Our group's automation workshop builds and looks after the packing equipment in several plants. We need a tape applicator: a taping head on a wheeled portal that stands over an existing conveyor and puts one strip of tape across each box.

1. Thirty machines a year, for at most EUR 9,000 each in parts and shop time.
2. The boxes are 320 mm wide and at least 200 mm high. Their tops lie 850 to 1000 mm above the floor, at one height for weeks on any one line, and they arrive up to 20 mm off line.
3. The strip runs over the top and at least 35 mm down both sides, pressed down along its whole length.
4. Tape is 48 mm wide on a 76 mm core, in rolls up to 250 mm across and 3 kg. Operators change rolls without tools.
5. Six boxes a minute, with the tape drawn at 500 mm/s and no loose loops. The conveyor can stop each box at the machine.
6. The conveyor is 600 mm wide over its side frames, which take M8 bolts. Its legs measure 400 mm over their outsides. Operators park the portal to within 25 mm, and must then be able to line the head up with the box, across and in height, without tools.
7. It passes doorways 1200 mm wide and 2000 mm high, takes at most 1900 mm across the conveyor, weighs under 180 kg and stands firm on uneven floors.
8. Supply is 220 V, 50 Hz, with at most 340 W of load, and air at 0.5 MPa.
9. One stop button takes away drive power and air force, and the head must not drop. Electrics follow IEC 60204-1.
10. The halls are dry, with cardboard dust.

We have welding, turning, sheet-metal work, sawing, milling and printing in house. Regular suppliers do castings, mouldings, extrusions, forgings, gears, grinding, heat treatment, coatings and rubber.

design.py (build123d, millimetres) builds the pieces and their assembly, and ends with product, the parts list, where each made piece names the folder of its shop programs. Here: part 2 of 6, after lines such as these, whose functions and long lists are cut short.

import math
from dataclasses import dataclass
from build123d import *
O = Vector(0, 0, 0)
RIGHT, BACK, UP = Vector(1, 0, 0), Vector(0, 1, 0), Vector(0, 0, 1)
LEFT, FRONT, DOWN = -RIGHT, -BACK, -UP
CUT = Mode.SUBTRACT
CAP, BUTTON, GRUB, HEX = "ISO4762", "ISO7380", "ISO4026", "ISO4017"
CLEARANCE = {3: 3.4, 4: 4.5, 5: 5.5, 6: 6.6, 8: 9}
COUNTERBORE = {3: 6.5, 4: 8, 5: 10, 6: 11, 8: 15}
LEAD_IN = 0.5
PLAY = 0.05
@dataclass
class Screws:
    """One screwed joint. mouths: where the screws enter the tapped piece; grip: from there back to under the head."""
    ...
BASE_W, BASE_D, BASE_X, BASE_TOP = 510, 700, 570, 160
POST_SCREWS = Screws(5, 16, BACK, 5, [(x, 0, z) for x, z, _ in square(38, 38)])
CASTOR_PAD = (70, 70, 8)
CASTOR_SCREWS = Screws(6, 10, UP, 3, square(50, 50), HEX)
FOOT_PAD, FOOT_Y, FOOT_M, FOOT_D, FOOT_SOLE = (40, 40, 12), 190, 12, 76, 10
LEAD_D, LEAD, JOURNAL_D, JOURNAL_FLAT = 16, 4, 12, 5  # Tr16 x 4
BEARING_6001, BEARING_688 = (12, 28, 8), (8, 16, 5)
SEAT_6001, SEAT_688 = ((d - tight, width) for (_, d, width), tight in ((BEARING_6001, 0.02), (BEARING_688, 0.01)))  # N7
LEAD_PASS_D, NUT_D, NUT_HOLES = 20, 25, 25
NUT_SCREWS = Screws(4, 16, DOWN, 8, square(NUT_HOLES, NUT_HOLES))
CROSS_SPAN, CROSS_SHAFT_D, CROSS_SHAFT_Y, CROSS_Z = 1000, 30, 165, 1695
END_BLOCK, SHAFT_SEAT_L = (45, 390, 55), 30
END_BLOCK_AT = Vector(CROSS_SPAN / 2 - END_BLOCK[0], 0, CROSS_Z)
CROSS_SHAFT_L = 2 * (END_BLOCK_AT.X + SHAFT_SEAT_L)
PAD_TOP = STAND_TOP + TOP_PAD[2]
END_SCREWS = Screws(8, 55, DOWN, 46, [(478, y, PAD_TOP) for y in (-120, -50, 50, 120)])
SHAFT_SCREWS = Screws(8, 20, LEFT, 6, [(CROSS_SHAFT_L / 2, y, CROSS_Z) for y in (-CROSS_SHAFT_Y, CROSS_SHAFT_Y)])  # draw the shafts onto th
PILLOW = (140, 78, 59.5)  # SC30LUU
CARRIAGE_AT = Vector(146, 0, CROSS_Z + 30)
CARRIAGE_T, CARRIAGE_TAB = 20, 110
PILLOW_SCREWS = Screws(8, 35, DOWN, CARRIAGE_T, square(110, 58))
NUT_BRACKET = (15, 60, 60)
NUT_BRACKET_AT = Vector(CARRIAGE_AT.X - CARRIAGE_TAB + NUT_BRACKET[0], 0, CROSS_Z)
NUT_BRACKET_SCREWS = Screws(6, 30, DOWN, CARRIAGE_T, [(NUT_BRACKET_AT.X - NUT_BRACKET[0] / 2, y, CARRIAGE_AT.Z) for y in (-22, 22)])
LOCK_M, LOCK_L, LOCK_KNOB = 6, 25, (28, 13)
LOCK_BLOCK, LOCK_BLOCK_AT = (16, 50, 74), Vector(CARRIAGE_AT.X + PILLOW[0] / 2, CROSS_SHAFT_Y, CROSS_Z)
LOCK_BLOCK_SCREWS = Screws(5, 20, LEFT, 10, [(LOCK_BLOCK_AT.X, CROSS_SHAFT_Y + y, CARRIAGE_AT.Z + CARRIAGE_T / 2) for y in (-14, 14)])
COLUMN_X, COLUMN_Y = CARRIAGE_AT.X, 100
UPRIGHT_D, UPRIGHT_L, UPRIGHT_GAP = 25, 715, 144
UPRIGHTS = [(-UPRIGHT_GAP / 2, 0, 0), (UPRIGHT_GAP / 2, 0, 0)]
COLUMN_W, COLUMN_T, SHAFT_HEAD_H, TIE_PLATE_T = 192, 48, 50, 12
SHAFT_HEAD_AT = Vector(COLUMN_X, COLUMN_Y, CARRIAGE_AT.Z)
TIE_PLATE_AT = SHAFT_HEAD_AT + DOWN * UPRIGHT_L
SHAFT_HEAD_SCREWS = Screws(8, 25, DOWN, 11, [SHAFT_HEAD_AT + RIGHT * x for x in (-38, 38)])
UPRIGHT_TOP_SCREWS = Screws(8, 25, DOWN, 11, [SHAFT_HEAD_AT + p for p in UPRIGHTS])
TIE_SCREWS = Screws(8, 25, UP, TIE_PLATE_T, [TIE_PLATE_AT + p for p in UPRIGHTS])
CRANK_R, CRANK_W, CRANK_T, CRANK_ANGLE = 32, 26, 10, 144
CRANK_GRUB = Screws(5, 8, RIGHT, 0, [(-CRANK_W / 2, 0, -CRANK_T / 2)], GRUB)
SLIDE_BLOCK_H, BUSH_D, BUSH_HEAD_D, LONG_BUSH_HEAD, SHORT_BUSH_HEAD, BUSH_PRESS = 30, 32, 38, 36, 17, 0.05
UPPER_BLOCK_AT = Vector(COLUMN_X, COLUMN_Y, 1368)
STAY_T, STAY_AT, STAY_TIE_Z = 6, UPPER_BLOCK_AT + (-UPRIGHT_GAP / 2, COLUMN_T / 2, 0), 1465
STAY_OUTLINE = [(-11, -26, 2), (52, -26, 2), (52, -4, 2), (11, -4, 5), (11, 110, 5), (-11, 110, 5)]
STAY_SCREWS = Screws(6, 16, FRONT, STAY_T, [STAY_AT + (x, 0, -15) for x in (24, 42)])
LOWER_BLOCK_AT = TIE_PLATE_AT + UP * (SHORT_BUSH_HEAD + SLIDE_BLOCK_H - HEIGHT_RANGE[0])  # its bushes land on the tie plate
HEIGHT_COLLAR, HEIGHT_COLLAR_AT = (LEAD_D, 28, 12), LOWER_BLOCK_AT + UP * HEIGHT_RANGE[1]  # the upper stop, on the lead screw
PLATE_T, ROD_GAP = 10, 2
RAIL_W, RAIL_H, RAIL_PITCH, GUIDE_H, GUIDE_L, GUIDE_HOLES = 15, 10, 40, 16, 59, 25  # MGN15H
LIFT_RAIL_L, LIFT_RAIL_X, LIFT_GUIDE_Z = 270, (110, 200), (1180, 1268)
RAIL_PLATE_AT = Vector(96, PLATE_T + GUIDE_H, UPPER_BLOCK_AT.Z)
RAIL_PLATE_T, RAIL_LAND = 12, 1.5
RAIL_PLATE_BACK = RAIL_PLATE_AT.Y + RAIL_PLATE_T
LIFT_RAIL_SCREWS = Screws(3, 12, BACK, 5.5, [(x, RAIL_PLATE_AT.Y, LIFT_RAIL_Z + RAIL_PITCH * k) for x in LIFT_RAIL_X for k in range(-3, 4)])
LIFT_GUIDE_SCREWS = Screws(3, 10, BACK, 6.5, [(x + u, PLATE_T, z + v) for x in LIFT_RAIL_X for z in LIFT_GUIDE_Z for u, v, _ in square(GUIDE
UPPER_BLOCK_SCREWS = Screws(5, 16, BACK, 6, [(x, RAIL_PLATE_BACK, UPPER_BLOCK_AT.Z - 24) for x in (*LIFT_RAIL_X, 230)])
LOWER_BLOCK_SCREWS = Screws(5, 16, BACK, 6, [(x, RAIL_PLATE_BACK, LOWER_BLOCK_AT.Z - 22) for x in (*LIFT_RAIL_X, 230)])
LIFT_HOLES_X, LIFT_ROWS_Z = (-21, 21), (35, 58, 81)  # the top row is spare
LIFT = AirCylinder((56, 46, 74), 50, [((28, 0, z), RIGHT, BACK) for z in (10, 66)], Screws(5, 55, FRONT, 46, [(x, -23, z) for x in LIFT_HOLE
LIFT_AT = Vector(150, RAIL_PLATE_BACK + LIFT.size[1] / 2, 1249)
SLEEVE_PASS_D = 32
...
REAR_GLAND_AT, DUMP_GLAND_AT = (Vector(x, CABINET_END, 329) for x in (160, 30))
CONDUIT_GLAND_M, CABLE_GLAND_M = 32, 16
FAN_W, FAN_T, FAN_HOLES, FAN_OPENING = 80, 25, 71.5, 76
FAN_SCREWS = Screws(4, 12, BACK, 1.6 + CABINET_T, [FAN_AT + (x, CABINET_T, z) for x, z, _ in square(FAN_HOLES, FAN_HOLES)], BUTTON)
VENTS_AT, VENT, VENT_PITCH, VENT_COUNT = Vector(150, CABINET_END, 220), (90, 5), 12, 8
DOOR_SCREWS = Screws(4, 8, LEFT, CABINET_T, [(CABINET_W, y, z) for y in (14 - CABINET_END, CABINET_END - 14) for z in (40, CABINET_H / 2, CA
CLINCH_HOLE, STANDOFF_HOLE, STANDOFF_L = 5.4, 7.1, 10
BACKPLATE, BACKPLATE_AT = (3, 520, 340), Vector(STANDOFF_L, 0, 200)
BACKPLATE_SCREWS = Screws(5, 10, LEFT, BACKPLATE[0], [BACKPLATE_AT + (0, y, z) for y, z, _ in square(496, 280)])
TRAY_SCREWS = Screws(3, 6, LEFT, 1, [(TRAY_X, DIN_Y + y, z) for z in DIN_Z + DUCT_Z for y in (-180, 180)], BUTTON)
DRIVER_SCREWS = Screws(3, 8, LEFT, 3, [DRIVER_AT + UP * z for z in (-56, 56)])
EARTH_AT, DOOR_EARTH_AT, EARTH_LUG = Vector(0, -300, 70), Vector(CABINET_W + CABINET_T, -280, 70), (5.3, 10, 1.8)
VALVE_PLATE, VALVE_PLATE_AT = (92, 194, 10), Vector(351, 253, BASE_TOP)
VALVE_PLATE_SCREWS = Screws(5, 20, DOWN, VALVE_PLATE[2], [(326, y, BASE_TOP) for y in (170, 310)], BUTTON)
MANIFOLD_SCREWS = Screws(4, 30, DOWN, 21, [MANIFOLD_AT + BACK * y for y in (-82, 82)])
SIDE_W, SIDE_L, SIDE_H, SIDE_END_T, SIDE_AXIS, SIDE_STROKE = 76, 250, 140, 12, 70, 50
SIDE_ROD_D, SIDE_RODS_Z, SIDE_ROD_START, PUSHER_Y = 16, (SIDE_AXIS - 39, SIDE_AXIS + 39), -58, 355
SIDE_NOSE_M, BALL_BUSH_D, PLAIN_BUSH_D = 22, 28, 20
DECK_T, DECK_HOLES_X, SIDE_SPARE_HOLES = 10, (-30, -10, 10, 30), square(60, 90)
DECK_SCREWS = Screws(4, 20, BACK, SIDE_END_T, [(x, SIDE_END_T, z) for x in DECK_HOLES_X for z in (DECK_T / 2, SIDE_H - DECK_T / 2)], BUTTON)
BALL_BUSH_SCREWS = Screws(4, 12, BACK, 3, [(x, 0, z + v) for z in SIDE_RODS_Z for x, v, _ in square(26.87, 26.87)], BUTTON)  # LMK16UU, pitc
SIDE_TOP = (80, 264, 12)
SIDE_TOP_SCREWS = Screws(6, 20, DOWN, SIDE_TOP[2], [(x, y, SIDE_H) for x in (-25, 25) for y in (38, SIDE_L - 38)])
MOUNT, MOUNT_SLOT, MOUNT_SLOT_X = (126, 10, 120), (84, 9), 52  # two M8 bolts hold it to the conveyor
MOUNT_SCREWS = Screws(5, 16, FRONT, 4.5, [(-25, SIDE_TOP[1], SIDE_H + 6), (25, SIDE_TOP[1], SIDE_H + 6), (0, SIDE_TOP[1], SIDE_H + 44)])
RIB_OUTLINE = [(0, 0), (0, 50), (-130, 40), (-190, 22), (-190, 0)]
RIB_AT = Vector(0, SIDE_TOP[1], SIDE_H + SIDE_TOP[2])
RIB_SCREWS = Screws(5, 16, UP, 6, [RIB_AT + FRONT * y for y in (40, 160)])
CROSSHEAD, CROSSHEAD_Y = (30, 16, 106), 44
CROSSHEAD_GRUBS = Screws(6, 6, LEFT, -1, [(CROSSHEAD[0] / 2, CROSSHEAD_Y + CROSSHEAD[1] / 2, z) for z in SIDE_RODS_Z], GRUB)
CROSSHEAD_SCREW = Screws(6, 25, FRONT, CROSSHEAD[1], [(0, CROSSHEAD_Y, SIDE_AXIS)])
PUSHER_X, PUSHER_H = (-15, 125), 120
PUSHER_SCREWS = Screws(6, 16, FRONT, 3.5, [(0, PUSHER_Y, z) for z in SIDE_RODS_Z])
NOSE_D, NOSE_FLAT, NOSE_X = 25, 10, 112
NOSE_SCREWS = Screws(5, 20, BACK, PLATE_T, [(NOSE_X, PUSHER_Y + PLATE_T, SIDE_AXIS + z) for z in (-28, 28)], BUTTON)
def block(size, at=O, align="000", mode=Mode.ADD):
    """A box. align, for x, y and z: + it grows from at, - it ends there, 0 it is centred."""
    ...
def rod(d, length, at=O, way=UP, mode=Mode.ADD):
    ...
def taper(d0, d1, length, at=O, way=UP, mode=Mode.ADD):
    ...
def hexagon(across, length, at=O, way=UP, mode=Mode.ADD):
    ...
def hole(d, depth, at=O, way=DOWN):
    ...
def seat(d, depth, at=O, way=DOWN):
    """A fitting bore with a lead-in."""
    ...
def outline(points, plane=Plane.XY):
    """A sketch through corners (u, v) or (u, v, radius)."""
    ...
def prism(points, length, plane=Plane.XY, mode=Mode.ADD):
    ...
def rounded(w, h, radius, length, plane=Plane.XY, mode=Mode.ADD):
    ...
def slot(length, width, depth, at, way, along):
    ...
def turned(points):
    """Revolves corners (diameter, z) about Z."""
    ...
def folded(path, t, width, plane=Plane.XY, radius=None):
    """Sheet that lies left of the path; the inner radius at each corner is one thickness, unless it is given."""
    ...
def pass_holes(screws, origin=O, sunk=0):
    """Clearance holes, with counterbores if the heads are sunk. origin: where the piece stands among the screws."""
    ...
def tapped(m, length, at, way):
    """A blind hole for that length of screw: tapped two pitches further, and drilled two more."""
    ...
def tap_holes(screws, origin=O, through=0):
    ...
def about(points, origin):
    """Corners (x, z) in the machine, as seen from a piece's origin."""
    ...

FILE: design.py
def make_castor_pad():
    with BuildPart() as pad:
        rounded(*CASTOR_PAD[:2], 3, CASTOR_PAD[2])
        tap_holes(CASTOR_SCREWS, through=CASTOR_PAD[2])
    return pad.part


def make_foot_pad():
    with BuildPart() as pad:
        rounded(*FOOT_PAD[:2], 3, FOOT_PAD[2])
        hole(FOOT_M, FOOT_PAD[2], O, UP)
    return pad.part


# ================================================================ cross and height settings
def make_end_block():
    with BuildPart() as end:
        block(END_BLOCK, (0, 0, PAD_TOP - CROSS_Z), "+0+")
        for y in (-CROSS_SHAFT_Y, CROSS_SHAFT_Y):
            seat(CROSS_SHAFT_D, SHAFT_SEAT_L, (0, y, 0), RIGHT)  # H7 for the g6 shaft
        hole(LEAD_PASS_D, END_BLOCK[0], O, RIGHT)
        seat(*SEAT_6001, O, RIGHT)
        pass_holes(END_SCREWS, END_BLOCK_AT, sunk=9)
        pass_holes(SHAFT_SCREWS, END_BLOCK_AT, sunk=9)
    return end.part


def ground_shaft(d, length):
    """Ground bar, g6."""
    d, c = d - 0.02, LEAD_IN
    turned([(0, 0), (d - 2 * c, 0), (d, c), (d, length - c), (d - 2 * c, length), (0, length)])


def make_cross_shaft():
    with BuildPart() as shaft:
        ground_shaft(CROSS_SHAFT_D, CROSS_SHAFT_L)
        for at, way in ((O, UP), (UP * CROSS_SHAFT_L, DOWN)):
            tapped(SHAFT_SCREWS.m, SHAFT_SCREWS.length - SHAFT_SCREWS.grip, at, way)
    return shaft.part


def make_upright_shaft():
    with BuildPart() as shaft:
        ground_shaft(UPRIGHT_D, UPRIGHT_L)
        tapped(TIE_SCREWS.m, 14, O, UP)
        tapped(UPRIGHT_TOP_SCREWS.m, 14, UP * UPRIGHT_L, DOWN)
    return shaft.part


def make_carriage_plate():
    a, b = PILLOW[0] / 2, CROSS_SHAFT_Y + PILLOW[1] / 2
    wing, near, far, tab, r = COLUMN_W / 2, COLUMN_Y - COLUMN_T / 2, COLUMN_Y + COLUMN_T / 2, NUT_BRACKET[1] / 2, 10
    with BuildPart() as plate:
        prism([(-a, -b), (a, -b), (a, near, r), (wing, near), (wing, far), (a, far, r), (a, b), (-a, b), (-a, far, r), (-wing, far), (-wing, near), (-a, near, r),
               (-a, tab, r), (-CARRIAGE_TAB, tab), (-CARRIAGE_TAB, -tab), (-a, -tab, r)], CARRIAGE_T)
        for y in (-CROSS_SHAFT_Y, CROSS_SHAFT_Y):
            pass_holes(PILLOW_SCREWS, BACK * y)
        pass_holes(NUT_BRACKET_SCREWS, CARRIAGE_AT)
        pass_holes(SHAFT_HEAD_SCREWS, CARRIAGE_AT, sunk=9)
        pass_holes(UPRIGHT_TOP_SCREWS, CARRIAGE_AT, sunk=9)
        hole(BEARING_6001[1] - 4, CARRIAGE_T, BACK * COLUMN_Y, UP)
        tap_holes(LOCK_BLOCK_SCREWS, CARRIAGE_AT)
    return plate.part


def make_nut_bracket():
    with BuildPart() as bracket:
        block(NUT_BRACKET, align="-00")
        seat(NUT_D, NUT_BRACKET[0], O, LEFT)
        for y, z, _ in NUT_SCREWS.mouths:
            hole(NUT_SCREWS.m, NUT_BRACKET[0], (0, y, z), LEFT)
        tap_holes(NUT_BRACKET_SCREWS, NUT_BRACKET_AT)
    return bracket.part


def make_lock_block():
    with BuildPart() as lock:
        block(LOCK_BLOCK, UP * (CARRIAGE_AT.Z + CARRIAGE_T - CROSS_Z), "+0-")
        seat(CROSS_SHAFT_D + 0.2, LOCK_BLOCK[0], RIGHT * LOCK_BLOCK[0], LEFT)
        hole(LOCK_M, LOCK_BLOCK[1], RIGHT * LOCK_BLOCK[0] / 2, BACK)
        pass_holes(LOCK_BLOCK_SCREWS, LOCK_BLOCK_AT, sunk=6)
    return lock.part


def make_shaft_head():
    with BuildPart() as head:
        block((COLUMN_W, COLUMN_T, SHAFT_HEAD_H), align="00-")
        for p in UPRIGHTS:
            seat(UPRIGHT_D, SHAFT_HEAD_H, DOWN * SHAFT_HEAD_H + p, UP)
        hole(LEAD_PASS_D, SHAFT_HEAD_H)
        seat(*SEAT_6001)
        tap_holes(SHAFT_HEAD_SCREWS, SHAFT_HEAD_AT)
    return head.part


def make_tie_plate():
    with BuildPart() as plate:
        block((COLUMN_W, COLUMN_T, TIE_PLATE_T), align="00-")
        hole(LEAD_PASS_D, TIE_PLATE_T)
        seat(*SEAT_6001)
        pass_holes(TIE_SCREWS, TIE_PLATE_AT)
    return plate.part


def make_crank():
    with BuildPart() as crank:
        with BuildSketch():
            with Locations((CRANK_R / 2, 0)):
                SlotCenterToCenter(CRANK_R, CRANK_W)
        extrude(amount=-CRANK_T)
        seat(JOURNAL_D, CRANK_T)
        hole(6, CRANK_T, RIGHT * CRANK_R)
        tap_holes(CRANK_GRUB, through=CRANK_W / 2)
    return crank.part


def slide_block():
    """What both blocks of the height slide share; the notch clears the slide's motor."""
    a, b = COLUMN_W / 2, COLUMN_T / 2
    notch, front = RAIL_PLATE_AT.X - COLUMN_X, RAIL_PLATE_BACK - COLUMN_Y
    prism([(notch, front), (a, front), (a, b), (-a, b), (-a, -b), (notch, -b, 8.5)], SLIDE_BLOCK_H, Plane.XY.offset(-SLIDE_BLOCK_H))
    for p in UPRIGHTS:
        seat(BUSH_D, SLIDE_BLOCK_H, p)


def make_upper_block():
    with BuildPart() as slide:
        slide_block()
        hole(HEIGHT_COLLAR[1] + 4, SLIDE_BLOCK_H)
        hole(SLEEVE_PASS_D, SLIDE_BLOCK_H, (LIFT_AT.X - COLUMN_X, LIFT_AT.Y - COLUMN_Y, 0))
        tap_holes(UPPER_BLOCK_SCREWS, UPPER_BLOCK_AT)
        tap_holes(STAY_SCREWS, UPPER_BLOCK_AT)
    return slide.part


def make_lower_block():
    with BuildPart() as slide:
        slide_block()
        rounded(LUG[0] + 2 * LUG_ROOM, 2 * (LUG[1] + LUG_ROOM), 8.5, SLIDE_BLOCK_H, Plane((LUG_AT.X - COLUMN_X, LUG_AT.Y - COLUMN_Y, -SLIDE_BLOCK_H)), CUT)
        seat(NUT_D, SLIDE_BLOCK_H, DOWN * SLIDE_BLOCK_H, UP)
        for p in NUT_SCREWS.mouths:
            tapped(NUT_SCREWS.m, NUT_SCREWS.length - NUT_SCREWS.grip, DOWN * SLIDE_BLOCK_H + p, UP)
        tap_holes(LOWER_BLOCK_SCREWS, LOWER_BLOCK_AT)
    return slide.part


def slide_bush(head):
    d, h, c = BUSH_D + BUSH_PRESS, -SLIDE_BLOCK_H, LEAD_IN
    with BuildPart() as bush:
        turned([(0, h), (d - 2 * c, h), (d, h + c), (d, 0), (BUSH_HEAD_D, 0), (BUSH_HEAD_D, head), (0, head)])
        seat(UPRIGHT_D + PLAY, head - h, UP * h, UP)
    return bush.part


def make_long_bush():
    with BuildPart() as bush:
        add(slide_bush(LONG_BUSH_HEAD))
        hole(LOCK_M, BUSH_HEAD_D, UP * LONG_BUSH_HEAD / 2, BACK)  # takes the height setting's locking knob
    return bush.part


def make_short_bush():
    return slide_bush(SHORT_BUSH_HEAD)


def make_conduit_stay():
    with BuildPart() as stay:
        prism(STAY_OUTLINE, STAY_T, Plane.XZ.offset(-STAY_T))
        pass_holes(STAY_SCREWS, STAY_AT)
    return stay.part


def make_rail_plate():
    """Both rails are pushed against the land between them, which makes them parallel."""
    (left, right), notch_top = LIFT_RAIL_X, LUG_AT.Z + LUG[2] + LUG_ROOM
    with BuildPart() as plate:
        block((COLUMN_X + COLUMN_W / 2 - RAIL_PLATE_AT.X, RAIL_PLATE_T, LIFT_RAIL_L), align="++-")
        block((right - left - RAIL_W, RAIL_LAND, LIFT_RAIL_L), RIGHT * (left + RAIL_W / 2 - RAIL_PLATE_AT.X), "+--")
        notch = Vector(LUG_AT.X, RAIL_PLATE_BACK, notch_top - LIFT_RAIL_L / 2) - RAIL_PLATE_AT
        rounded(LUG[0] + 2 * LUG_ROOM, LIFT_RAIL_L, 8.5, RAIL_PLATE_T + RAIL_LAND, Plane(notch, RIGHT, FRONT), CUT)
        tap_holes(LIFT_RAIL_SCREWS, RAIL_PLATE_AT, through=RAIL_PLATE_T)
        for x in LIFT_HOLES_X:
            for z in LIFT_ROWS_Z:
                hole(LIFT.screws.m, LIFT.size[1], LIFT_AT - RAIL_PLATE_AT + (x, 0, z), FRONT)
        pass_holes(UPPER_BLOCK_SCREWS, RAIL_PLATE_AT, sunk=6)
        pass_holes(LOWER_BLOCK_SCREWS, RAIL_PLATE_AT, sunk=6)
    return plate.part


def make_lift_lug():
    with BuildPart() as lug:
        block(LUG, align="0++")
        block((LUG[0], *LUG_HEEL), align="0++")
        tap_holes(LUG_SCREWS, LUG_AT)
        pass_holes(LIFT_ROD_SCREW, LUG_AT, sunk=5)
    return lug.part


# ================================================================ main plate, reel and idlers
def make_main_plate():
    back = Plane.XZ.offset(-PLATE_T)
    with BuildPart() as plate:
        prism(about(MAIN_OUTLINE, REEL_AT), PLATE_T, back)
        prism(about(MAIN_WINDOW, REEL_AT), PLATE_T, back, CUT)
        for z in SPARE_ROWS_Z:
            slot(20, 8, PLATE_T, Vector(SPARE_SLOT_X, 0, z) - REEL_AT, BACK, RIGHT)
            for x in SPARE_HOLES_X:
                hole(6, PLATE_T, Vector(x, 0, z) - REEL_AT, BACK)
        for screws in (LIFT_GUIDE_SCREWS, LUG_SCREWS, BEAM_BLOCK_SCREWS, RIGHT_ARM_SCREWS):
            pass_holes(screws, REEL_AT, sunk=PLATE_T)
        for screws in (SPINDLE_SCREW, IDLER_SCREWS, ANVIL_SCREWS, STRIPPER_SCREWS):
            pass_holes(screws, REEL_AT)
        pass_holes(BRACKET_SCREWS, REEL_AT - PRESS_AT)
        for screws in (KNIFE_BASE_SCREWS, GUARD_SCREWS, STRIP_SCREWS):
            tap_holes(screws, REEL_AT, through=PLATE_T)
        tap_holes(P_CLIP_SCREW, REEL_AT)
        hole(LEAD_HOLE_D, PLATE_T, LEAD_HOLE_AT - REEL_AT, BACK)
        slot(*CLAMP_TUBE_SLOT, PLATE_T, CLAMP_TUBES_AT - REEL_AT, BACK, UP)
    return plate.part


def make_reel_spindle():
    (foot_d, foot_l), d = SPINDLE_FOOT, JOURNAL_D
    with BuildPart() as spindle:
        turned([(0, 0), (foot_d, 0), (foot_d, foot_l), (SPINDLE_COLLAR_D, foot_l), (SPINDLE_COLLAR_D, HUB_BACK), (d, HUB_BACK), (d, SPINDLE_L - 1), (d - 2, SPINDLE_L), (0, SPINDLE_L)])
        block((d, d, SPINDLE_L), (0, JOURNAL_FLAT, HUB_FLOOR + 1), "0++", CUT)
        tap_holes(Screws(SPINDLE_SCREW.m, SPINDLE_SCREW.length, UP, PLATE_T, [O]))
    return spindle.part


def make_reel_hub():
    floor = HUB_L - HUB_RECESS[1]
    with BuildPart() as hub:
        turned([(HUB_BORE, 0), (HUB_D, 0), (HUB_D, HUB_L - 2), (HUB_D - 4, HUB_L), (HUB_RECESS[0], HUB_L), (HUB_RECESS[0], floor), (HUB_BORE, floor)])
        with BuildSketch(), Locations(*[Rot(0, 0, angle) * Pos(HUB_SLOT_R, 0) for angle in HUB_SLOT_ANGLES]):
            RectangleRounded(LEAF_W, LEAF_W + 2 * HUB_SLOT_CORNER, HUB_SLOT_CORNER, align=(Align.MIN, Align.CENTER))
        extrude(amount=HUB_L, mode=CUT)
        with Locations(*[Rot(0, 0, angle) for angle in HUB_SLOT_ANGLES]):
            tap_holes(LEAF_SCREW)
        seat(*SEAT_6001, O, UP)
        seat(*SEAT_6001, UP * floor)
        tap_holes(FLANGE_SCREWS)
    return hub.part


def make_core_spring():
    """The tape's core rides up its long, shallow leg."""
    with BuildPart() as leaf:
        folded(LEAF_PATH, LEAF_T, LEAF_W, Plane.XZ.offset(-LEAF_W / 2), LEAF_BEND_R)
        pass_holes(LEAF_SCREW)
    return leaf.part


def make_reel_flange():
    spread = FLANGE_D * math.tan(math.radians(BLADE_SPAN / 2))
    with BuildPart() as flange:
        with BuildSketch() as blank:
            with PolarLocations(0, 3):
                Polygon((0, 0), (FLANGE_D, -spread), (FLANGE_D, spread), align=None)
            Circle(FLANGE_DISC_D / 2)
            Circle(FLANGE_D / 2, mode=Mode.INTERSECT)
            fillet(blank.vertices(), 3)
            Circle(FLANGE_BORE / 2, mode=CUT)
        extrude(amount=-FLANGE_T)
        pass_holes(FLANGE_SCREWS)
    return flange.part


def make_felt_washer():
    with BuildPart() as washer:
        rod(DRAG_D, FELT_T)
        hole(FELT_BORE, FELT_T, O, UP)
    return washer.part


def make_drag_disc():
    with BuildPart() as disc:
        with BuildSketch():
            Circle(DRAG_D / 2)
            Circle(JOURNAL_D / 2 + 0.15, mode=CUT)
            with Locations((0, JOURNAL_FLAT + 0.15)):
                Rectangle(JOURNAL_D, 3, align=(Align.CENTER, Align.MIN))
        extrude(amount=DRAG_DISC_T)
    return disc.part


def make_drag_spring():
    with BuildPart() as spring:
        rod(SPRING_D, SPRING_FITTED)
        hole(SPRING_D - 2 * SPRING_WIRE, SPRING_FITTED, O, UP)
    return spring.part


def clip_groove(z):
    """Corners of an E-clip's groove in an 8 shaft, rising from z."""
    d = BEARING_688[0]
    return [(d, z), (CLIP_GROOVE_D, z), (CLIP_GROOVE_D, z + CLIP_GROOVE_W), (d, z + CLIP_GROOVE_W)]


def make_idler_pin():
    (foot_d, foot_l), d, end = PIN_FOOT, BEARING_688[0], IDLER_BACK + IDLER_L + 3
    with BuildPart() as pin:
        turned([(0, 0), (foot_d, 0), (foot_d, foot_l), (RING_SHOULDER_D, foot_l), (RING_SHOULDER_D, IDLER_BACK), (d, IDLER_BACK),
                *clip_groove(IDLER_BACK + IDLER_L), (d, end - LEAD_IN), (d - 2 * LEAD_IN, end), (0, end)])
        tapped(IDLER_SCREWS.m, IDLER_SCREWS.length - PLATE_T, O, UP)
    return pin.part


def roller_shell(d, length):
    with BuildPart() as shell:
        Cylinder(d / 2, length)
        Hole(ROLLER_BORE / 2)
        for way in (UP, DOWN):
            seat(*SEAT_688, way * -length / 2, way)
    return shell.part


def make_idler():
    return roller_shell(IDLER_D, IDLER_L)


def make_sensor_strip():
    a, b, ear, z = STRIP[0] / 2, STRIP[2] / 2, STRIP_SENSOR.X + 8, STRIP_SENSOR.Z
    with BuildPart() as strip:
        prism([(-a, -b, 2), (a, -b, 2), (a, z - 16, 2), (ear, z - 16, 2), (ear, z + 16, 2), (a, z + 16, 2), (a, b, 2), (-a, b, 2)], STRIP[1], Plane.XZ)
        slot(STRIP[2] - 12, CLEARANCE[STRIP_SCREWS.m], STRIP[1], O, FRONT, UP)
        tap_holes(SENSOR_SCREWS, -STRIP_SENSOR, through=STRIP[1])
    return strip.part


# ================================================================ tape slide
def make_beam():
    with BuildPart() as beam:
        with BuildSketch(Plane.YZ):
            Rectangle(BEAM_W, BEAM_H)
            Rectangle(BEAM_W - 2 * BEAM_WALL, BEAM_H - 2 * BEAM_WALL, mode=CUT)
        extrude(amount=-BEAM_L)
        for screws in (SLIDE_RAIL_SCREWS, STOP_SCREWS, JUNCTION_SCREWS, LEAD_PLATE_SCREWS, LEFT_ARM_SCREWS):
            tap_holes(screws, BEAM_AT, through=BEAM_WALL)
        for at in STRAPS_AT:
            tap_holes(STRAP_SCREWS, BEAM_AT - at, through=BEAM_WALL)
        pass_holes(BEAM_BOLTS, BEAM_AT)
    return beam.part


def make_beam_block():
    with BuildPart() as clamp:
        block(BEAM_BLOCK, align="0++")
        block((BEAM_BLOCK[0], BEAM_FRONT - PLATE_T, BEAM_BLOCK_LIP), align="0+-")
        tap_holes(BEAM_BLOCK_SCREWS, BEAM_BLOCK_AT)
        pass_holes(BEAM_BOLTS, BEAM_BLOCK_AT)
    return clamp.part


def pulley_housing(toward, strap):
    """The pocket opens toward the beam."""
    block(HOUSING, BACK * (HOUSING_Y - BELT_Y))
    rounded(*HOUSING_POCKET[1:], POCKET_R, HOUSING_POCKET[0], Plane(toward * HOUSING[0] / 2, BACK, -toward), CUT)
    for way in (UP, DOWN):
        hole(BEARING_FLANGE[0] + 2, BEARING_FLANGE[1], way * -HOUSING[2] / 2, way)
        seat(SEAT_688[0], HOUSING[2] / 2, way * (BEARING_FLANGE[1] - HOUSING[2] / 2), way)
    tap_holes(STRAP_SCREWS, strap, through=BEAM_BACK - BELT_Y - HOUSING_POCKET[1] / 2)


def dowel_holes(z, way):
    """Reamed H7; they end in the drill's point."""
    d, depth = DOWEL[0], DOWEL[1] / 2 + 0.5
    for x in DOWELS_X:
        hole(d, depth, (x, 0, z), way)
        taper(d, 0, 0.3 * d, way * depth + (x, 0, z), way, CUT)


def make_drive_housing():
    with BuildPart() as housing:
        pulley_housing(LEFT, DRIVE_AT - STRAPS_AT[0])
        tap_holes(MOTOR_SCREWS)
        dowel_holes(HOUSING[2] / 2, DOWN)
    return housing.part


def make_return_housing():
    with BuildPart() as housing:
        pulley_housing(RIGHT, RETURN_AT - STRAPS_AT[1])
        tap_holes(SENSOR_SCREWS, RETURN_AT - HOME_SENSOR_AT, through=12)
    return housing.part


def make_strap():
    """Holds a pulley's housing against the beam's end, which takes the belt's pull."""
    with BuildPart() as strap:
        rounded(STRAP[0], STRAP[2], 3, STRAP[1], Plane.XZ.offset(-STRAP[1]))
        pass_holes(STRAP_SCREWS)
    return strap.part


def pulley_shaft(top):
    d, end, c = BEARING_688[0], -PULLEY_SHAFT_END, LEAD_IN
    with BuildPart() as shaft:
        turned([(0, end), (d - 2 * c, end), (d, end + c), *clip_groove(-HOUSING[2] / 2 - CLIP_GROOVE_W), *clip_groove(HOUSING[2] / 2), (d, top - c), (d - 2 * c, top), (0, top)])
        block((d, d, PULLEY_FLAT_L), LEFT * PULLEY_FLAT, "-00", CUT)
    return shaft.part


def make_drive_shaft():
    return pulley_shaft(DRIVE_SHAFT_TOP)


def make_return_shaft():
    return pulley_shaft(PULLEY_SHAFT_END)


def make_motor_stool():
    with BuildPart() as stool:
        block((STOOL_W, STOOL_W, STOOL_H), align="00+")
        hole(STOOL_BORE, STOOL_H, O, UP)
        seat(MOTOR_PILOT + PLAY, 3, UP * STOOL_H)
        pass_holes(MOTOR_SCREWS, UP * BEAM_H / 2)
        dowel_holes(0, UP)
        for z in (6, 24):  # the key reaches the coupling's screws through these
            hole(9, STOOL_W / 2, (-STOOL_W / 2, 0, COUPLING_Z - BEAM_H / 2 + z), RIGHT)
    return stool.part


def make_saddle():
    with BuildPart() as saddle:
        block(SADDLE, (0, PLATE_T - SADDLE_AT.Y, 0), "0++")
        pass_holes(SADDLE_SCREWS, SADDLE_AT, sunk=4)
        tap_holes(SLIDE_PLATE_SCREWS, SADDLE_AT)
        for way in (LEFT, RIGHT):
            tapped(4, 6, way * -SADDLE[0] / 2 + (0, BUFFER_Y - SADDLE_AT.Y, SADDLE[2] / 2), way)
    return saddle.part


def make_stop_block():
    at = Vector(STOPS_X[0], HOUSING_Y, BEAM_TOP)
    with BuildPart() as stop:
        block(STOP, align="00+")
        pass_holes(STOP_SCREWS, at, sunk=6)
    return stop.part

def make_slide_plate():
    with BuildPart() as plate:
        prism(about(SLIDE_OUTLINE, SLIDE_PLATE_AT), PLATE_T, Plane.XZ.offset(-PLATE_T))
        pass_holes(SLIDE_PLATE_SCREWS, SLIDE_PLATE_AT, sunk=PLATE_T)
        pass_holes(BELT_SCREWS, SLIDE_PLATE_AT, sunk=PLATE_T)
        pass_holes(GRIPPER_ARM_SCREWS, SLIDE_PLATE_AT)
        pass_holes(BRACKET_SCREWS, SLIDE_PLATE_AT - FOLLOW_AT)
        tap_holes(CHAIN_ARM_SCREWS, SLIDE_PLATE_AT, through=PLATE_T)
    return plate.part


def belt_block():
    length, t, height = BELT_CLAMP
    block((length, t + BELT_T, height), FRONT * t, "0+0")
    block((length, BELT_T, BELT_W + 1), align="0+0", mode=CUT)


def make_belt_clamp():
    with BuildPart() as clamp:
        belt_block()
        pass_holes(BELT_SCREWS, BELT_CLAMP_AT)
        for p in DRAW_SCREWS.mouths:
            tapped(DRAW_SCREWS.m, DRAW_SCREWS.length - DRAW_SCREWS.grip + 6, p - BELT_CLAMP_AT, RIGHT)
    return clamp.part


def make_belt_tensioner():
    with BuildPart() as tensioner:
        belt_block()
        pass_holes(TENSIONER_SCREWS, TENSIONER_AT, sunk=4)
        pass_holes(DRAW_SCREWS, TENSIONER_AT, sunk=5)
    return tensioner.part


def make_belt_keeper():
    """The last seven teeth of the belt lie in its grooves."""
    with BuildPart() as keeper:
        rounded(BELT_CLAMP[0], BELT_CLAMP[2], 2, BELT_KEEPER_T, Plane.XZ.offset(-BELT_KEEPER_T))
        for k in range(KEEPER_TEETH):
            slot(BELT_W + 4, *TOOTH_GROOVE, RIGHT * BELT_PITCH * (k - (KEEPER_TEETH - 1) / 2), BACK, UP)
        tap_holes(BELT_SCREWS, BELT_CLAMP_AT + BACK * BELT_T, through=BELT_KEEPER_T)
    return keeper.part


def make_chain_arm():
    with BuildPart() as arm:
        folded(CHAIN_ARM_PATH, CHAIN_ARM_T, CHAIN_ARM_W, Plane.YZ.offset(-CHAIN_ARM_W / 2))
        pass_holes(CHAIN_ARM_SCREWS, CHAIN_ARM_AT)
        for p in CHAIN_SCREWS.mouths:
            hole(CHAIN_SCREWS.m, CHAIN_ARM_T, CHAIN_END_AT - CHAIN_ARM_AT + p, UP)
    return arm.part


def make_lead_plate():
    """Carries the part sensor; the junction box's leads are tied to it."""
    with BuildPart() as plate:
        prism(LEAD_PLATE_OUTLINE, LEAD_PLATE_T, Plane.XZ.offset(-LEAD_PLATE_T))
        for p in TIE_SLOTS:
            slot(10, 5, LEAD_PLATE_T, p, BACK, RIGHT)
        pass_holes(LEAD_PLATE_SCREWS, LEAD_PLATE_AT)
        for p in SENSOR_SCREWS.mouths:
            hole(SENSOR_SCREWS.m, LEAD_PLATE_T, PART_SENSOR_AT - LEAD_PLATE_AT + p, FRONT)
    return plate.part


def make_gripper_arm():
    with BuildPart() as arm:
        prism(GRIPPER_ARM_OUTLINE, PLATE_T, Plane.YZ.offset(-PLATE_T))
        pass_holes(GRIPPER_SCREWS, GRIPPER_AT)
        tap_holes(GRIPPER_ARM_SCREWS, GRIPPER_AT)
    return arm.part


def make_upper_finger():
    with BuildPart() as finger:
        prism(FINGER_PLAN, 2 * JAW_FACE)
        extrude(outline(FINGER_SIDE, Plane.XZ), -GRIPPER_AT.Y, both=True, mode=Mode.INTERSECT)
        pass_holes(FINGER_SCREWS, sunk=4)
    return finger.part


def make_finger_pad():
    with BuildPart() as pad:
        block(FINGER_PAD, align="-0-")
    return pad.part


def make_lower_finger():
    with BuildPart() as finger:
        add(make_upper_finger())
        mirror(about=Plane.XY, mode=Mode.REPLACE)
        for x in (FINGER_TIP, FINGER_TIP - FINGER_PAD[0] + 2 * RIB_W):
            block((RIB_W, *FINGER_PAD[1:]), (x, FINGER_PAD_Y, -FINGER_FACE), "-0+")
    return finger.part


def make_gripper_guard():
    w, t, h = GRIPPER_GUARD
    with BuildPart() as guard:
        rounded(w, h, 2, t, Plane((2 + w / 2, 0, (h - GRIPPER[2]) / 2), RIGHT, FRONT))
        pass_holes(GRIPPER_GUARD_SCREWS, GRIPPER_AT + FRONT * GRIPPER[1] / 2)
    return guard.part


# ================================================================ wheels, knife, clamp and hold-down
def roller_bracket(height):
    """Its origin is its cylinder's."""
    with BuildPart() as bracket:
        block((PLATE_T, ROLLER.size[1] / 2 - TAPE_Y, height), (-ROLLER.size[0] / 2, -TAPE_Y, -BRACKET_UNDER), "--+")
        pass_holes(ROLLER.screws)
        tap_holes(BRACKET_SCREWS)
    return bracket.part


def make_press_bracket():
    return roller_bracket(PRESS_BRACKET_H)


def make_follow_bracket():
    return roller_bracket(FOLLOW_BRACKET_H)


def make_fork():
    (left, right), (x, _, z) = FORK_X, WHEEL_AXLE
    with BuildPart() as fork:
        folded(FORK_PATH, FORK_T, right - left, Plane.YZ.offset(left))
        with BuildSketch(Plane.XZ):
            Polygon((left, 0), (left, -18), (x - FORK_NOSE_R, z), (right, z), (right, 0), align=None)
            with Locations((x, z)):
                Circle(FORK_NOSE_R)
        extrude(amount=FORK_GAP, both=True, mode=Mode.INTERSECT)
        pass_holes(FORK_SCREWS)
        hole(CLEARANCE[AXLE_SCREW.m], 2 * FORK_GAP, WHEEL_AXLE + FRONT * FORK_GAP, BACK)
    return fork.part


def make_wheel_axle():
    d, a, b, c = BEARING_688[0], WHEEL_W / 2 - BEARING_688[2], FORK_GAP / 2, LEAD_IN
    half = [(RING_SHOULDER_D, a), (d, a), (d, b - c), (d - 2 * c, b), (0, b)]
    with BuildPart() as axle:
        turned([(size, -z) for size, z in half[::-1]] + half)
        for way in (UP, DOWN):
            tapped(AXLE_SCREW.m, AXLE_SCREW.length - FORK_T, way * -b, way)
    return axle.part


def make_wheel_core():
    return roller_shell(CORE_D, WHEEL_W)


def make_tyre():
    with BuildPart() as tyre:
        Cylinder(WHEEL_D / 2, WHEEL_W)
        Hole((CORE_D + 2 * PLAY) / 2)
    return tyre.part


def make_knife_base():
    with BuildPart() as base:
        block(KNIFE_BASE, align="0-0")
        block(KNIFE_BOSS, KNIFE_BOSS_AT, "0-0")
        for x in (-9, 9):
            hole(4, KNIFE_BOSS[1] + PLATE_T, KNIFE_BOSS_AT + (x, -KNIFE_BOSS[1], 0), BACK)
        for p in KNIFE_BASE_SCREWS.mouths:
            slot(20, CLEARANCE[KNIFE_BASE_SCREWS.m], PLATE_T, Vector(p) - KNIFE_BASE_AT, FRONT, RIGHT)
        pass_holes(KNIFE_LEG_SCREWS, KNIFE_BASE_AT, sunk=6)
    return base.part


def make_knife_leg():
    """Its origin is the knife cylinder's; the clamp's cylinder hangs on its other face."""
    with BuildPart() as leg:
        block((PLATE_T, KNIFE.size[1], KNIFE_AT.Z + KNIFE.size[2] - CLAMP_AT.Z), (KNIFE.size[0] / 2, 0, KNIFE.size[2]), "+0-")
        pass_holes(KNIFE.screws)
        pass_holes(CLAMP.screws, KNIFE_AT - CLAMP_AT, sunk=5)
        tap_holes(KNIFE_LEG_SCREWS, KNIFE_AT)
    return leg.part


def make_blade_holder():
    with BuildPart() as holder:
        block(HOLDER, align="+0-")
        block(HOLDER, (HOLDER_WEB, 0, -HOLDER_FLANGE), "+0-", CUT)
        pass_holes(HOLDER_SCREWS, HOLDER_AT)
        tap_holes(BLADE_SCREWS, HOLDER_AT, through=HOLDER_WEB)
    return holder.part


def blade_edge(beyond=0):
    """The zigzag of the teeth, carried on by so many flanks at each side."""
    flank = BLADE[0] / BLADE_TEETH / 2
    return [(flank * k, 0 if k % 2 else TOOTH_H) for k in range(-BLADE_TEETH - beyond, BLADE_TEETH + beyond + 1)]


def make_blade():
    """Lies on its flat face; the points pierce the tape, and the bevelled flanks cut on from them."""
    w, h, t = BLADE
    edge = blade_edge(beyond=1)
    run = t / math.tan(math.radians(BLADE_BEVEL)) * math.hypot(1, 2 * TOOTH_H * BLADE_TEETH / w)
    with BuildPart() as blade:
        prism([*blade_edge(), (w / 2, h, 2), (-w / 2, h, 2)], t)
        extrude(outline([*edge, (edge[-1][0], -2 * run), (edge[0][0], -2 * run)]), math.hypot(run, t), dir=(0, run, t), mode=CUT)
        for p in BLADE_SCREWS.mouths:
            hole(CLEARANCE[BLADE_SCREWS.m], t, (p.Y - BLADE_AT.Y, p.Z - BLADE_AT.Z, 0), UP)
    return blade.part


def make_stripper():
    """Keeps the cut end from rising with the blade."""
    with BuildPart() as stripper:
        block(STRIPPER, align="+-+")
        tap_holes(STRIPPER_SCREWS, STRIPPER_AT)
    return stripper.part


def make_anvil():
    """The clamp pinches the tape on two of its ribs; the third, at its nose, holds the cut end out for the fingers."""
    with BuildPart() as anvil:
        block(ANVIL, DOWN * ANVIL_RIB_H, "+--")
        for x in ANVIL_RIBS_X:
            block((RIB_W, ANVIL[1], ANVIL_RIB_H), RIGHT * (x - ANVIL_AT.X), "0--")
        tap_holes(ANVIL_SCREWS, ANVIL_AT)
    return anvil.part


def make_clamp_pad():
    with BuildPart() as pad:
        block(CLAMP_PAD, align="00-")
        pass_holes(CLAMP_PAD_SCREWS, sunk=5)
    return pad.part


def make_clamp_facing():
    with BuildPart() as rubber:
        block((*CLAMP_PAD[:2], CLAMP_FACING_T), align="00-")
        for p in TOOL_HOLES:
            hole(COUNTERBORE[CLAMP_PAD_SCREWS.m], CLAMP_FACING_T, p)
    return rubber.part


def make_knife_guard():
    """The fingers come in under its left wall, and the tape under its right one."""
    with BuildPart() as guard:
        folded(GUARD_PATH, GUARD_T, GUARD_H)
        block((GUARD_W, 2 * GUARD_D, STRIPPER_AT.Z - GUARD_AT.Z), RIGHT * 3 * GUARD_T, "-0+", CUT)
        block((GUARD_W, 2 * GUARD_D, GUARD_MOUTH), RIGHT * (GUARD_W - 3 * GUARD_T), "+0+", CUT)
        block((GUARD_W, 6 * GUARD_T, GUARD_H - GUARD_FOOT_H), RIGHT * (GUARD_W - 3 * GUARD_T), "+0+", CUT)
        for p in BLADE_SCREWS.mouths:
            slot(KNIFE.stroke + 10, 10, PLATE_T, p - GUARD_AT + DOWN * KNIFE.stroke / 2, LEFT, UP)
        pass_holes(GUARD_SCREWS, GUARD_AT)
    return guard.part


def make_front_bar():
    with BuildPart() as bar:
        with BuildSketch(Plane.YZ):
            Rectangle(BAR_W, BAR_H)
            with Locations((CHAIN_AT.Y - BAR_AT.Y, BAR_H / 2)):
                Rectangle(*TROUGH, align=(Align.CENTER, Align.MAX), mode=CUT)
            with Locations((BAR_W / 2, 0)):
                Rectangle(2 * T_SLOT_DEPTH, T_SLOT_MOUTH, mode=CUT)
            with Locations((BAR_W / 2 - T_SLOT_LIP, 0)):
                Rectangle(4, T_SLOT_W, align=(Align.MAX, Align.CENTER), mode=CUT)
        extrude(amount=-BAR_L)
        tap_holes(BAR_SCREWS, BAR_AT, through=BAR_H - TROUGH[1])
        tap_holes(CHAIN_SCREWS, BAR_AT - CHAIN_AT)
    return bar.part


def make_left_arm():
    at = Vector(ARMS_X[0], BEAM_BACK, BEAM_UNDER)
    with BuildPart() as arm:
        block((ARM_W, BEAM_BACK - ARM_END, PLATE_T), align="0--")
        pass_holes(BAR_SCREWS, at)
        pass_holes(LEFT_ARM_SCREWS, at)
    return arm.part


def make_right_arm():
    at = Vector(ARMS_X[1], 0, BEAM_UNDER)
    with BuildPart() as arm:
        prism(RIGHT_ARM_SIDE, ARM_W, Plane.YZ.offset(-ARM_W / 2))
        pass_holes(BAR_SCREWS, at)
        tap_holes(RIGHT_ARM_SCREWS, at)
    return arm.part


def make_hold_guard():
    """Keeps the hold-down's tubes out of the gripper's way. Its origin is the cylinder's."""
    with BuildPart() as guard:
        prism(about(HOLD_GUARD_OUTLINE, HOLD_AT), HOLD_GUARD_T, Plane.YZ.offset(-HOLD.size[0] / 2 - HOLD_GUARD_T))
        pass_holes(HOLD.screws)
    return guard.part


def make_hold_yoke():
    with BuildPart() as yoke:
        block(HOLD_YOKE, align="00-")
        for y in STEMS_Y:
            seat(STEM_D + 2 * PLAY, HOLD_YOKE[2], (0, y, -HOLD_YOKE[2]), UP)
        pass_holes(YOKE_SCREWS, sunk=3)
        tap_holes(STEM_GRUBS, through=HOLD_YOKE[0] / 2)
    return yoke.part


def make_hold_stem():
    with BuildPart() as stem:
        ground_shaft(STEM_D, STEM_L)
        tapped(STEM_STOPS.m, STEM_STOPS.length, O, UP)
        tapped(STEM_STOPS.m, STEM_STOPS.length, UP * STEM_L, DOWN)
    return stem.part


def make_hold_pad():
    with BuildPart() as pad:
        rounded(*HOLD_PAD[:2], 2, HOLD_PAD[2], Plane.XY.offset(-HOLD_PAD[2]))
        pass_holes(HOLD_PAD_SCREWS, sunk=3)
    return pad.part


# ================================================================ screen
def make_screen_shell():
    inside = SCREEN_W - 2 * SCREEN_T
    with BuildPart() as shell:
        folded(SCREEN_PATH, SCREEN_T, inside, Plane.YZ.offset(-inside / 2))
        block((PANEL_CUTOUT[0], 4 * SCREEN_T, PANEL_CUTOUT[1]), UP * PANEL_Z, mode=CUT)
        for p in BUTTONS_AT:
            hole(BUTTON_HOLE, 3 * SCREEN_T, p + BUTTON_WAY * SCREEN_T, -BUTTON_WAY)
        hole(CONDUIT_HOLE, SCREEN_T, BACK * SWIVEL_Y, UP)
        pass_holes(SCREEN_SCREWS)
        for p in SCREEN_COVER_SCREWS.mouths:
            hole(CLINCH_HOLE, 3 * SCREEN_T, p - SCREEN_COVER_SCREWS.way, SCREEN_COVER_SCREWS.way)
    return shell.part


def make_screen_side():
    with BuildPart() as side:
        prism([(*p, 2 * SCREEN_T) for p in SCREEN_PATH[1:-1]], SCREEN_T, Plane.YZ)
    return side.part


def make_screen_cover():
    with BuildPart() as cover:
        rounded(SCREEN_W - 4, SCREEN_BACK_L - 8, 3, SCREEN_T)
        for p in SCREEN_COVER_HOLES:
            hole(CLEARANCE[SCREEN_COVER_SCREWS.m], SCREEN_T, p, UP)
    return cover.part


def make_shelf():
    a, reach = SHELF_W / 2, -BASE_D / 2 - SHELF_FOOT[1] - SHELF_AT.Y
    with BuildPart() as shelf:
        prism([(-a, -a, 4), (a, -a, 4), (a, reach), (-a, reach, 4)], SHELF_T, Plane.XY.offset(-SHELF_T))
        hole(CONDUIT_HOLE, SHELF_T)
        tap_holes(SHELF_SCREWS, through=SHELF_T)
    return shelf.part


def make_shelf_foot():
    with BuildPart() as foot:
        rounded(SHELF_FOOT[0], SHELF_FOOT[2], 2, SHELF_FOOT[1], Plane.XZ)
        pass_holes(POST_SCREWS)
    return foot.part


def make_shelf_gusset():
    with BuildPart() as gusset:
        prism([(0, 0), (-GUSSET[0], 0), (-GUSSET[0], -SHELF_T), (-SHELF_T, -GUSSET[1]), (0, -GUSSET[1])], SHELF_T, Plane.YZ)
    return gusset.part


# ================================================================ cabinet and valves
def make_cabinet_shell():
    with BuildPart() as shell:
        folded(CABINET_PATH, CABINET_T, CABINET_H - 2 * CABINET_T, Plane.XY.offset(CABINET_T))
        for at, d in ((ISOLATOR_AT, BUTTON_HOLE), (LAMP_AT, BUTTON_HOLE), (FAN_AT, FAN_OPENING), (MAINS_AT, CABLE_GLAND_M + 0.5), (CONDUIT_AT, CONDUIT_GLAND_M + 0.5), (SIGNAL_AT, CABLE_GLAND_M + 0.5)):
            hole(d, CABINET_T, at, BACK)
        pass_holes(FAN_SCREWS)
        hole(CONDUIT_GLAND_M + 0.5, CABINET_T, REAR_CONDUIT_AT, FRONT)
        for at in (REAR_GLAND_AT, DUMP_GLAND_AT):
            hole(CABLE_GLAND_M + 0.5, CABINET_T, at, FRONT)
        for k in range(VENT_COUNT):
            slot(*VENT, CABINET_T, VENTS_AT + DOWN * VENT_PITCH * k, FRONT, RIGHT)
        for p in DOOR_SCREWS.mouths:
            hole(CLINCH_HOLE, CABINET_T, p, LEFT)
        for p in BACKPLATE_SCREWS.mouths:
            hole(STANDOFF_HOLE, STANDOFF_L, p, LEFT)
        hole(5, CABINET_T, EARTH_AT, RIGHT)
    return shell.part


def cabinet_lid():
    """A tray whose one lip stands between the shell's."""
    folded(LID_PATH, CABINET_T, BASE_D, Plane.XZ.offset(-CABINET_END))
    for y in (-CABINET_END, CABINET_END):
        block((6 * CABINET_T, 2 * CABINET_LIP + 1, 2 * CABINET_LIP), (CABINET_W, y, 0), mode=CUT)


def make_cabinet_roof():
    with BuildPart() as roof:
        cabinet_lid()
    return roof.part


def make_cabinet_floor():
    with BuildPart() as floor:
        cabinet_lid()
        pass_holes(CABINET_SCREWS, CABINET_AT)
    return floor.part


def make_cabinet_door():
    with BuildPart() as door:
        rounded(BASE_D - 10, CABINET_H - 16, 4, CABINET_T, Plane.YZ)
        pass_holes(DOOR_SCREWS, Vector(CABINET_W, 0, CABINET_H / 2))
        hole(5, CABINET_T, DOOR_EARTH_AT - (CABINET_W, 0, CABINET_H / 2), LEFT)
    return door.part


def make_backplate():
    with BuildPart() as plate:
        rounded(*BACKPLATE[1:], 4, BACKPLATE[0], Plane.YZ)
        pass_holes(BACKPLATE_SCREWS, BACKPLATE_AT)
        tap_holes(TRAY_SCREWS, BACKPLATE_AT, through=BACKPLATE[0])
        tap_holes(DRIVER_SCREWS, BACKPLATE_AT, through=BACKPLATE[0])
    return plate.part


def make_valve_plate():
    with BuildPart() as plate:
        block(VALVE_PLATE, align="00+")
        pass_holes(VALVE_PLATE_SCREWS, VALVE_PLATE_AT)
        tap_holes(MANIFOLD_SCREWS, VALVE_PLATE_AT, through=VALVE_PLATE[2])
    return plate.part


# ================================================================ side guides
def make_cylinder_plate():
    with BuildPart() as plate:
        block((SIDE_W, SIDE_END_T, SIDE_H), align="0++")
        for z in SIDE_RODS_Z:
            seat(BALL_BUSH_D, SIDE_END_T, UP * z, BACK)
        hole(SIDE_NOSE_M, SIDE_END_T, UP * SIDE_AXIS, BACK)  # M22 x 1.5 for the cylinder's nose
        pass_holes(DECK_SCREWS)
        tap_holes(BALL_BUSH_SCREWS, through=SIDE_END_T)
        for x, z, _ in SIDE_SPARE_HOLES:
            hole(6, SIDE_END_T, (x, 0, SIDE_AXIS + z), BACK)
    return plate.part


def make_bush_plate():
    with BuildPart() as plate:
        block((SIDE_W, SIDE_END_T, SIDE_H), align="0++")
        for z in SIDE_RODS_Z:
            seat(PLAIN_BUSH_D, SIDE_END_T, UP * z, BACK)
        pass_holes(DECK_SCREWS)
    return plate.part


def make_deck():
    length = SIDE_L - 2 * SIDE_END_T
    with BuildPart() as deck:
        block((SIDE_W, length, DECK_T), align="00-")
        for x in DECK_HOLES_X:
            for way in (FRONT, BACK):
                tapped(DECK_SCREWS.m, DECK_SCREWS.length - SIDE_END_T, way * -length / 2 + (x, 0, -DECK_T / 2), way)
        tap_holes(SIDE_TOP_SCREWS, Vector(0, SIDE_L / 2, SIDE_H), through=DECK_T)
    return deck.part


def make_guide_top():
    with BuildPart() as plate:
        block(SIDE_TOP, align="0++")
        for x, y, _ in SIDE_TOP_SCREWS.mouths:
            slot(30, CLEARANCE[SIDE_TOP_SCREWS.m], SIDE_TOP[2], (x, y, 0), UP, BACK)
        pass_holes(RIB_SCREWS, UP * SIDE_H, sunk=6)
        tap_holes(MOUNT_SCREWS, UP * SIDE_H)
    return plate.part


def make_guide_mount():
    with BuildPart() as plate:
        rounded(MOUNT[0], MOUNT[2], 2, MOUNT[1], Plane((0, MOUNT[1], MOUNT[2] / 2), RIGHT, FRONT))
        for x in (-MOUNT_SLOT_X, MOUNT_SLOT_X):
            slot(*MOUNT_SLOT, MOUNT[1], (x, 0, MOUNT[2] / 2), BACK, UP)
        pass_holes(MOUNT_SCREWS, Vector(0, SIDE_TOP[1], SIDE_H), sunk=6)  # this face lies flat on the conveyor
    return plate.part


def make_guide_rib():
    with BuildPart() as rib:
        prism(RIB_OUTLINE, PLATE_T, Plane.YZ.offset(-PLATE_T / 2))
        tap_holes(RIB_SCREWS, RIB_AT)
        tap_holes(MOUNT_SCREWS, RIB_AT)
    return rib.part


def make_guide_rod():
    with BuildPart() as shaft:
        ground_shaft(SIDE_ROD_D, PUSHER_Y - SIDE_ROD_START)
        tapped(PUSHER_SCREWS.m, 13, O, UP)
        tapped(PUSHER_SCREWS.m, 13, UP * (PUSHER_Y - SIDE_ROD_START), DOWN)
    return shaft.part


def make_crosshead():
    at = Vector(0, CROSSHEAD_Y, SIDE_AXIS)
    with BuildPart() as head:
        block(CROSSHEAD, align="0+0")
        for z in SIDE_RODS_Z:
            seat(SIDE_ROD_D, CROSSHEAD[1], UP * (z - SIDE_AXIS), BACK)
        pass_holes(CROSSHEAD_SCREW, at)
        tap_holes(CROSSHEAD_GRUBS, at, through=CROSSHEAD[0] / 2)
    return head.part


def make_pusher():
    at = Vector(0, PUSHER_Y, SIDE_AXIS)
    with BuildPart() as plate:
        rounded(PUSHER_X[1] - PUSHER_X[0], PUSHER_H, 2, PLATE_T, Plane((sum(PUSHER_X) / 2, PLATE_T, 0), RIGHT, FRONT))
        pass_holes(PUSHER_SCREWS, at, sunk=7)
        pass_holes(NOSE_SCREWS, at)
    return plate.part


def make_pusher_nose():
    with BuildPart() as nose:
        Cylinder(NOSE_D / 2, PUSHER_H)
        block((NOSE_D, NOSE_D, PUSHER_H), FRONT * NOSE_FLAT, "0-0", CUT)
        tap_holes(NOSE_SCREWS, Vector(NOSE_X, PUSHER_Y + PLATE_T + NOSE_FLAT, SIDE_AXIS))
    return nose.part

# ================================================================ standard parts
def make_screw(screws):
    m, length = screws.m, screws.length
    key = {3: 2.5, 4: 3, 5: 4, 6: 5, 8: 6}[m]
    with BuildPart() as screw:
        shank = [(0, -length), (0.8 * m, -length), (m, 0.1 * m - length), (m, 0)]
        if screws.head == CAP:
            d = {3: 5.5, 4: 7, 5: 8.5, 6: 10, 8: 13}[m]
            turned(shank + [(d, 0), (d, 0.9 * m), (0.9 * d, m), (0, m)])
            hexagon(key, 0.55 * m, UP * m, DOWN, CUT)
        elif screws.head == BUTTON:
            d = {3: 5.7, 4: 7.6, 5: 9.5, 6: 10.5, 8: 14}[m]
            turned(shank + [(d, 0), (d, 0.1 * m), (0.8 * d, 0.35 * m), (0.5 * d, 0.55 * m), (0, 0.55 * m)])
            hexagon(0.8 * key, 0.35 * m, UP * 0.55 * m, DOWN, CUT)
        elif screws.head == HEX:
            turned(shank + [(0, 0)])
            hexagon(m + 4, m - 2)
        else:
            turned(shank + [(0, 0)])
            hexagon(m / 2, 0.45 * m, O, DOWN, CUT)
    return screw.part


def make_nut(m, across, height, collar=0):
    with BuildPart() as nut:
        hexagon(across, height)
        if collar:
            taper(across - 1.1, across - 3.6, collar, UP * height)
        hole(m, height + collar, O, UP)
    return nut.part


def make_ring(bore, d, width):
    with BuildPart() as ring:
        rod(d, width)
        hole(bore, width, O, UP)
    return ring.part


def make_inner_ring(size):
    return make_ring(size[0], size[0] + 0.32 * (size[1] - size[0]), size[2])


def make_outer_ring(size):
    return make_ring(size[0] + 0.32 * (size[1] - size[0]) + 2 * PLAY, size[1], size[2])


def make_flanged_ring():
    with BuildPart() as ring:
        add(make_outer_ring(BEARING_688))
        add(Pos(0, 0, BEARING_688[2] - BEARING_FLANGE[1]) * make_ring(BEARING_688[1] - 1, *BEARING_FLANGE))
    return ring.part


def make_e_clip():
    with BuildPart() as clip:
        add(make_ring(CLIP_GROOVE_D, 12, CLIP_T))
        block((12, 5.2, 2), align="+00", mode=CUT)
    return clip.part


def make_dowel():
    with BuildPart() as pin:
        rod(*DOWEL)
        chamfer(pin.edges().filter_by(GeomType.CIRCLE), 0.4)
    return pin.part


def make_collar(size, grub):
    """DIN 705."""
    with BuildPart() as collar:
        add(make_ring(*size))
        tap_holes(grub, through=size[1] / 2)
    return collar.part


def make_clinch_nut():
    with BuildPart() as nut:
        turned([(4, -0.9), (CLINCH_HOLE, -0.9), (CLINCH_HOLE, 0), (7.9, 0), (7.9, 2), (4, 2)])
    return nut.part


def make_earth_stud():
    with BuildPart() as stud:
        rod(5, 12)
    return stud.part
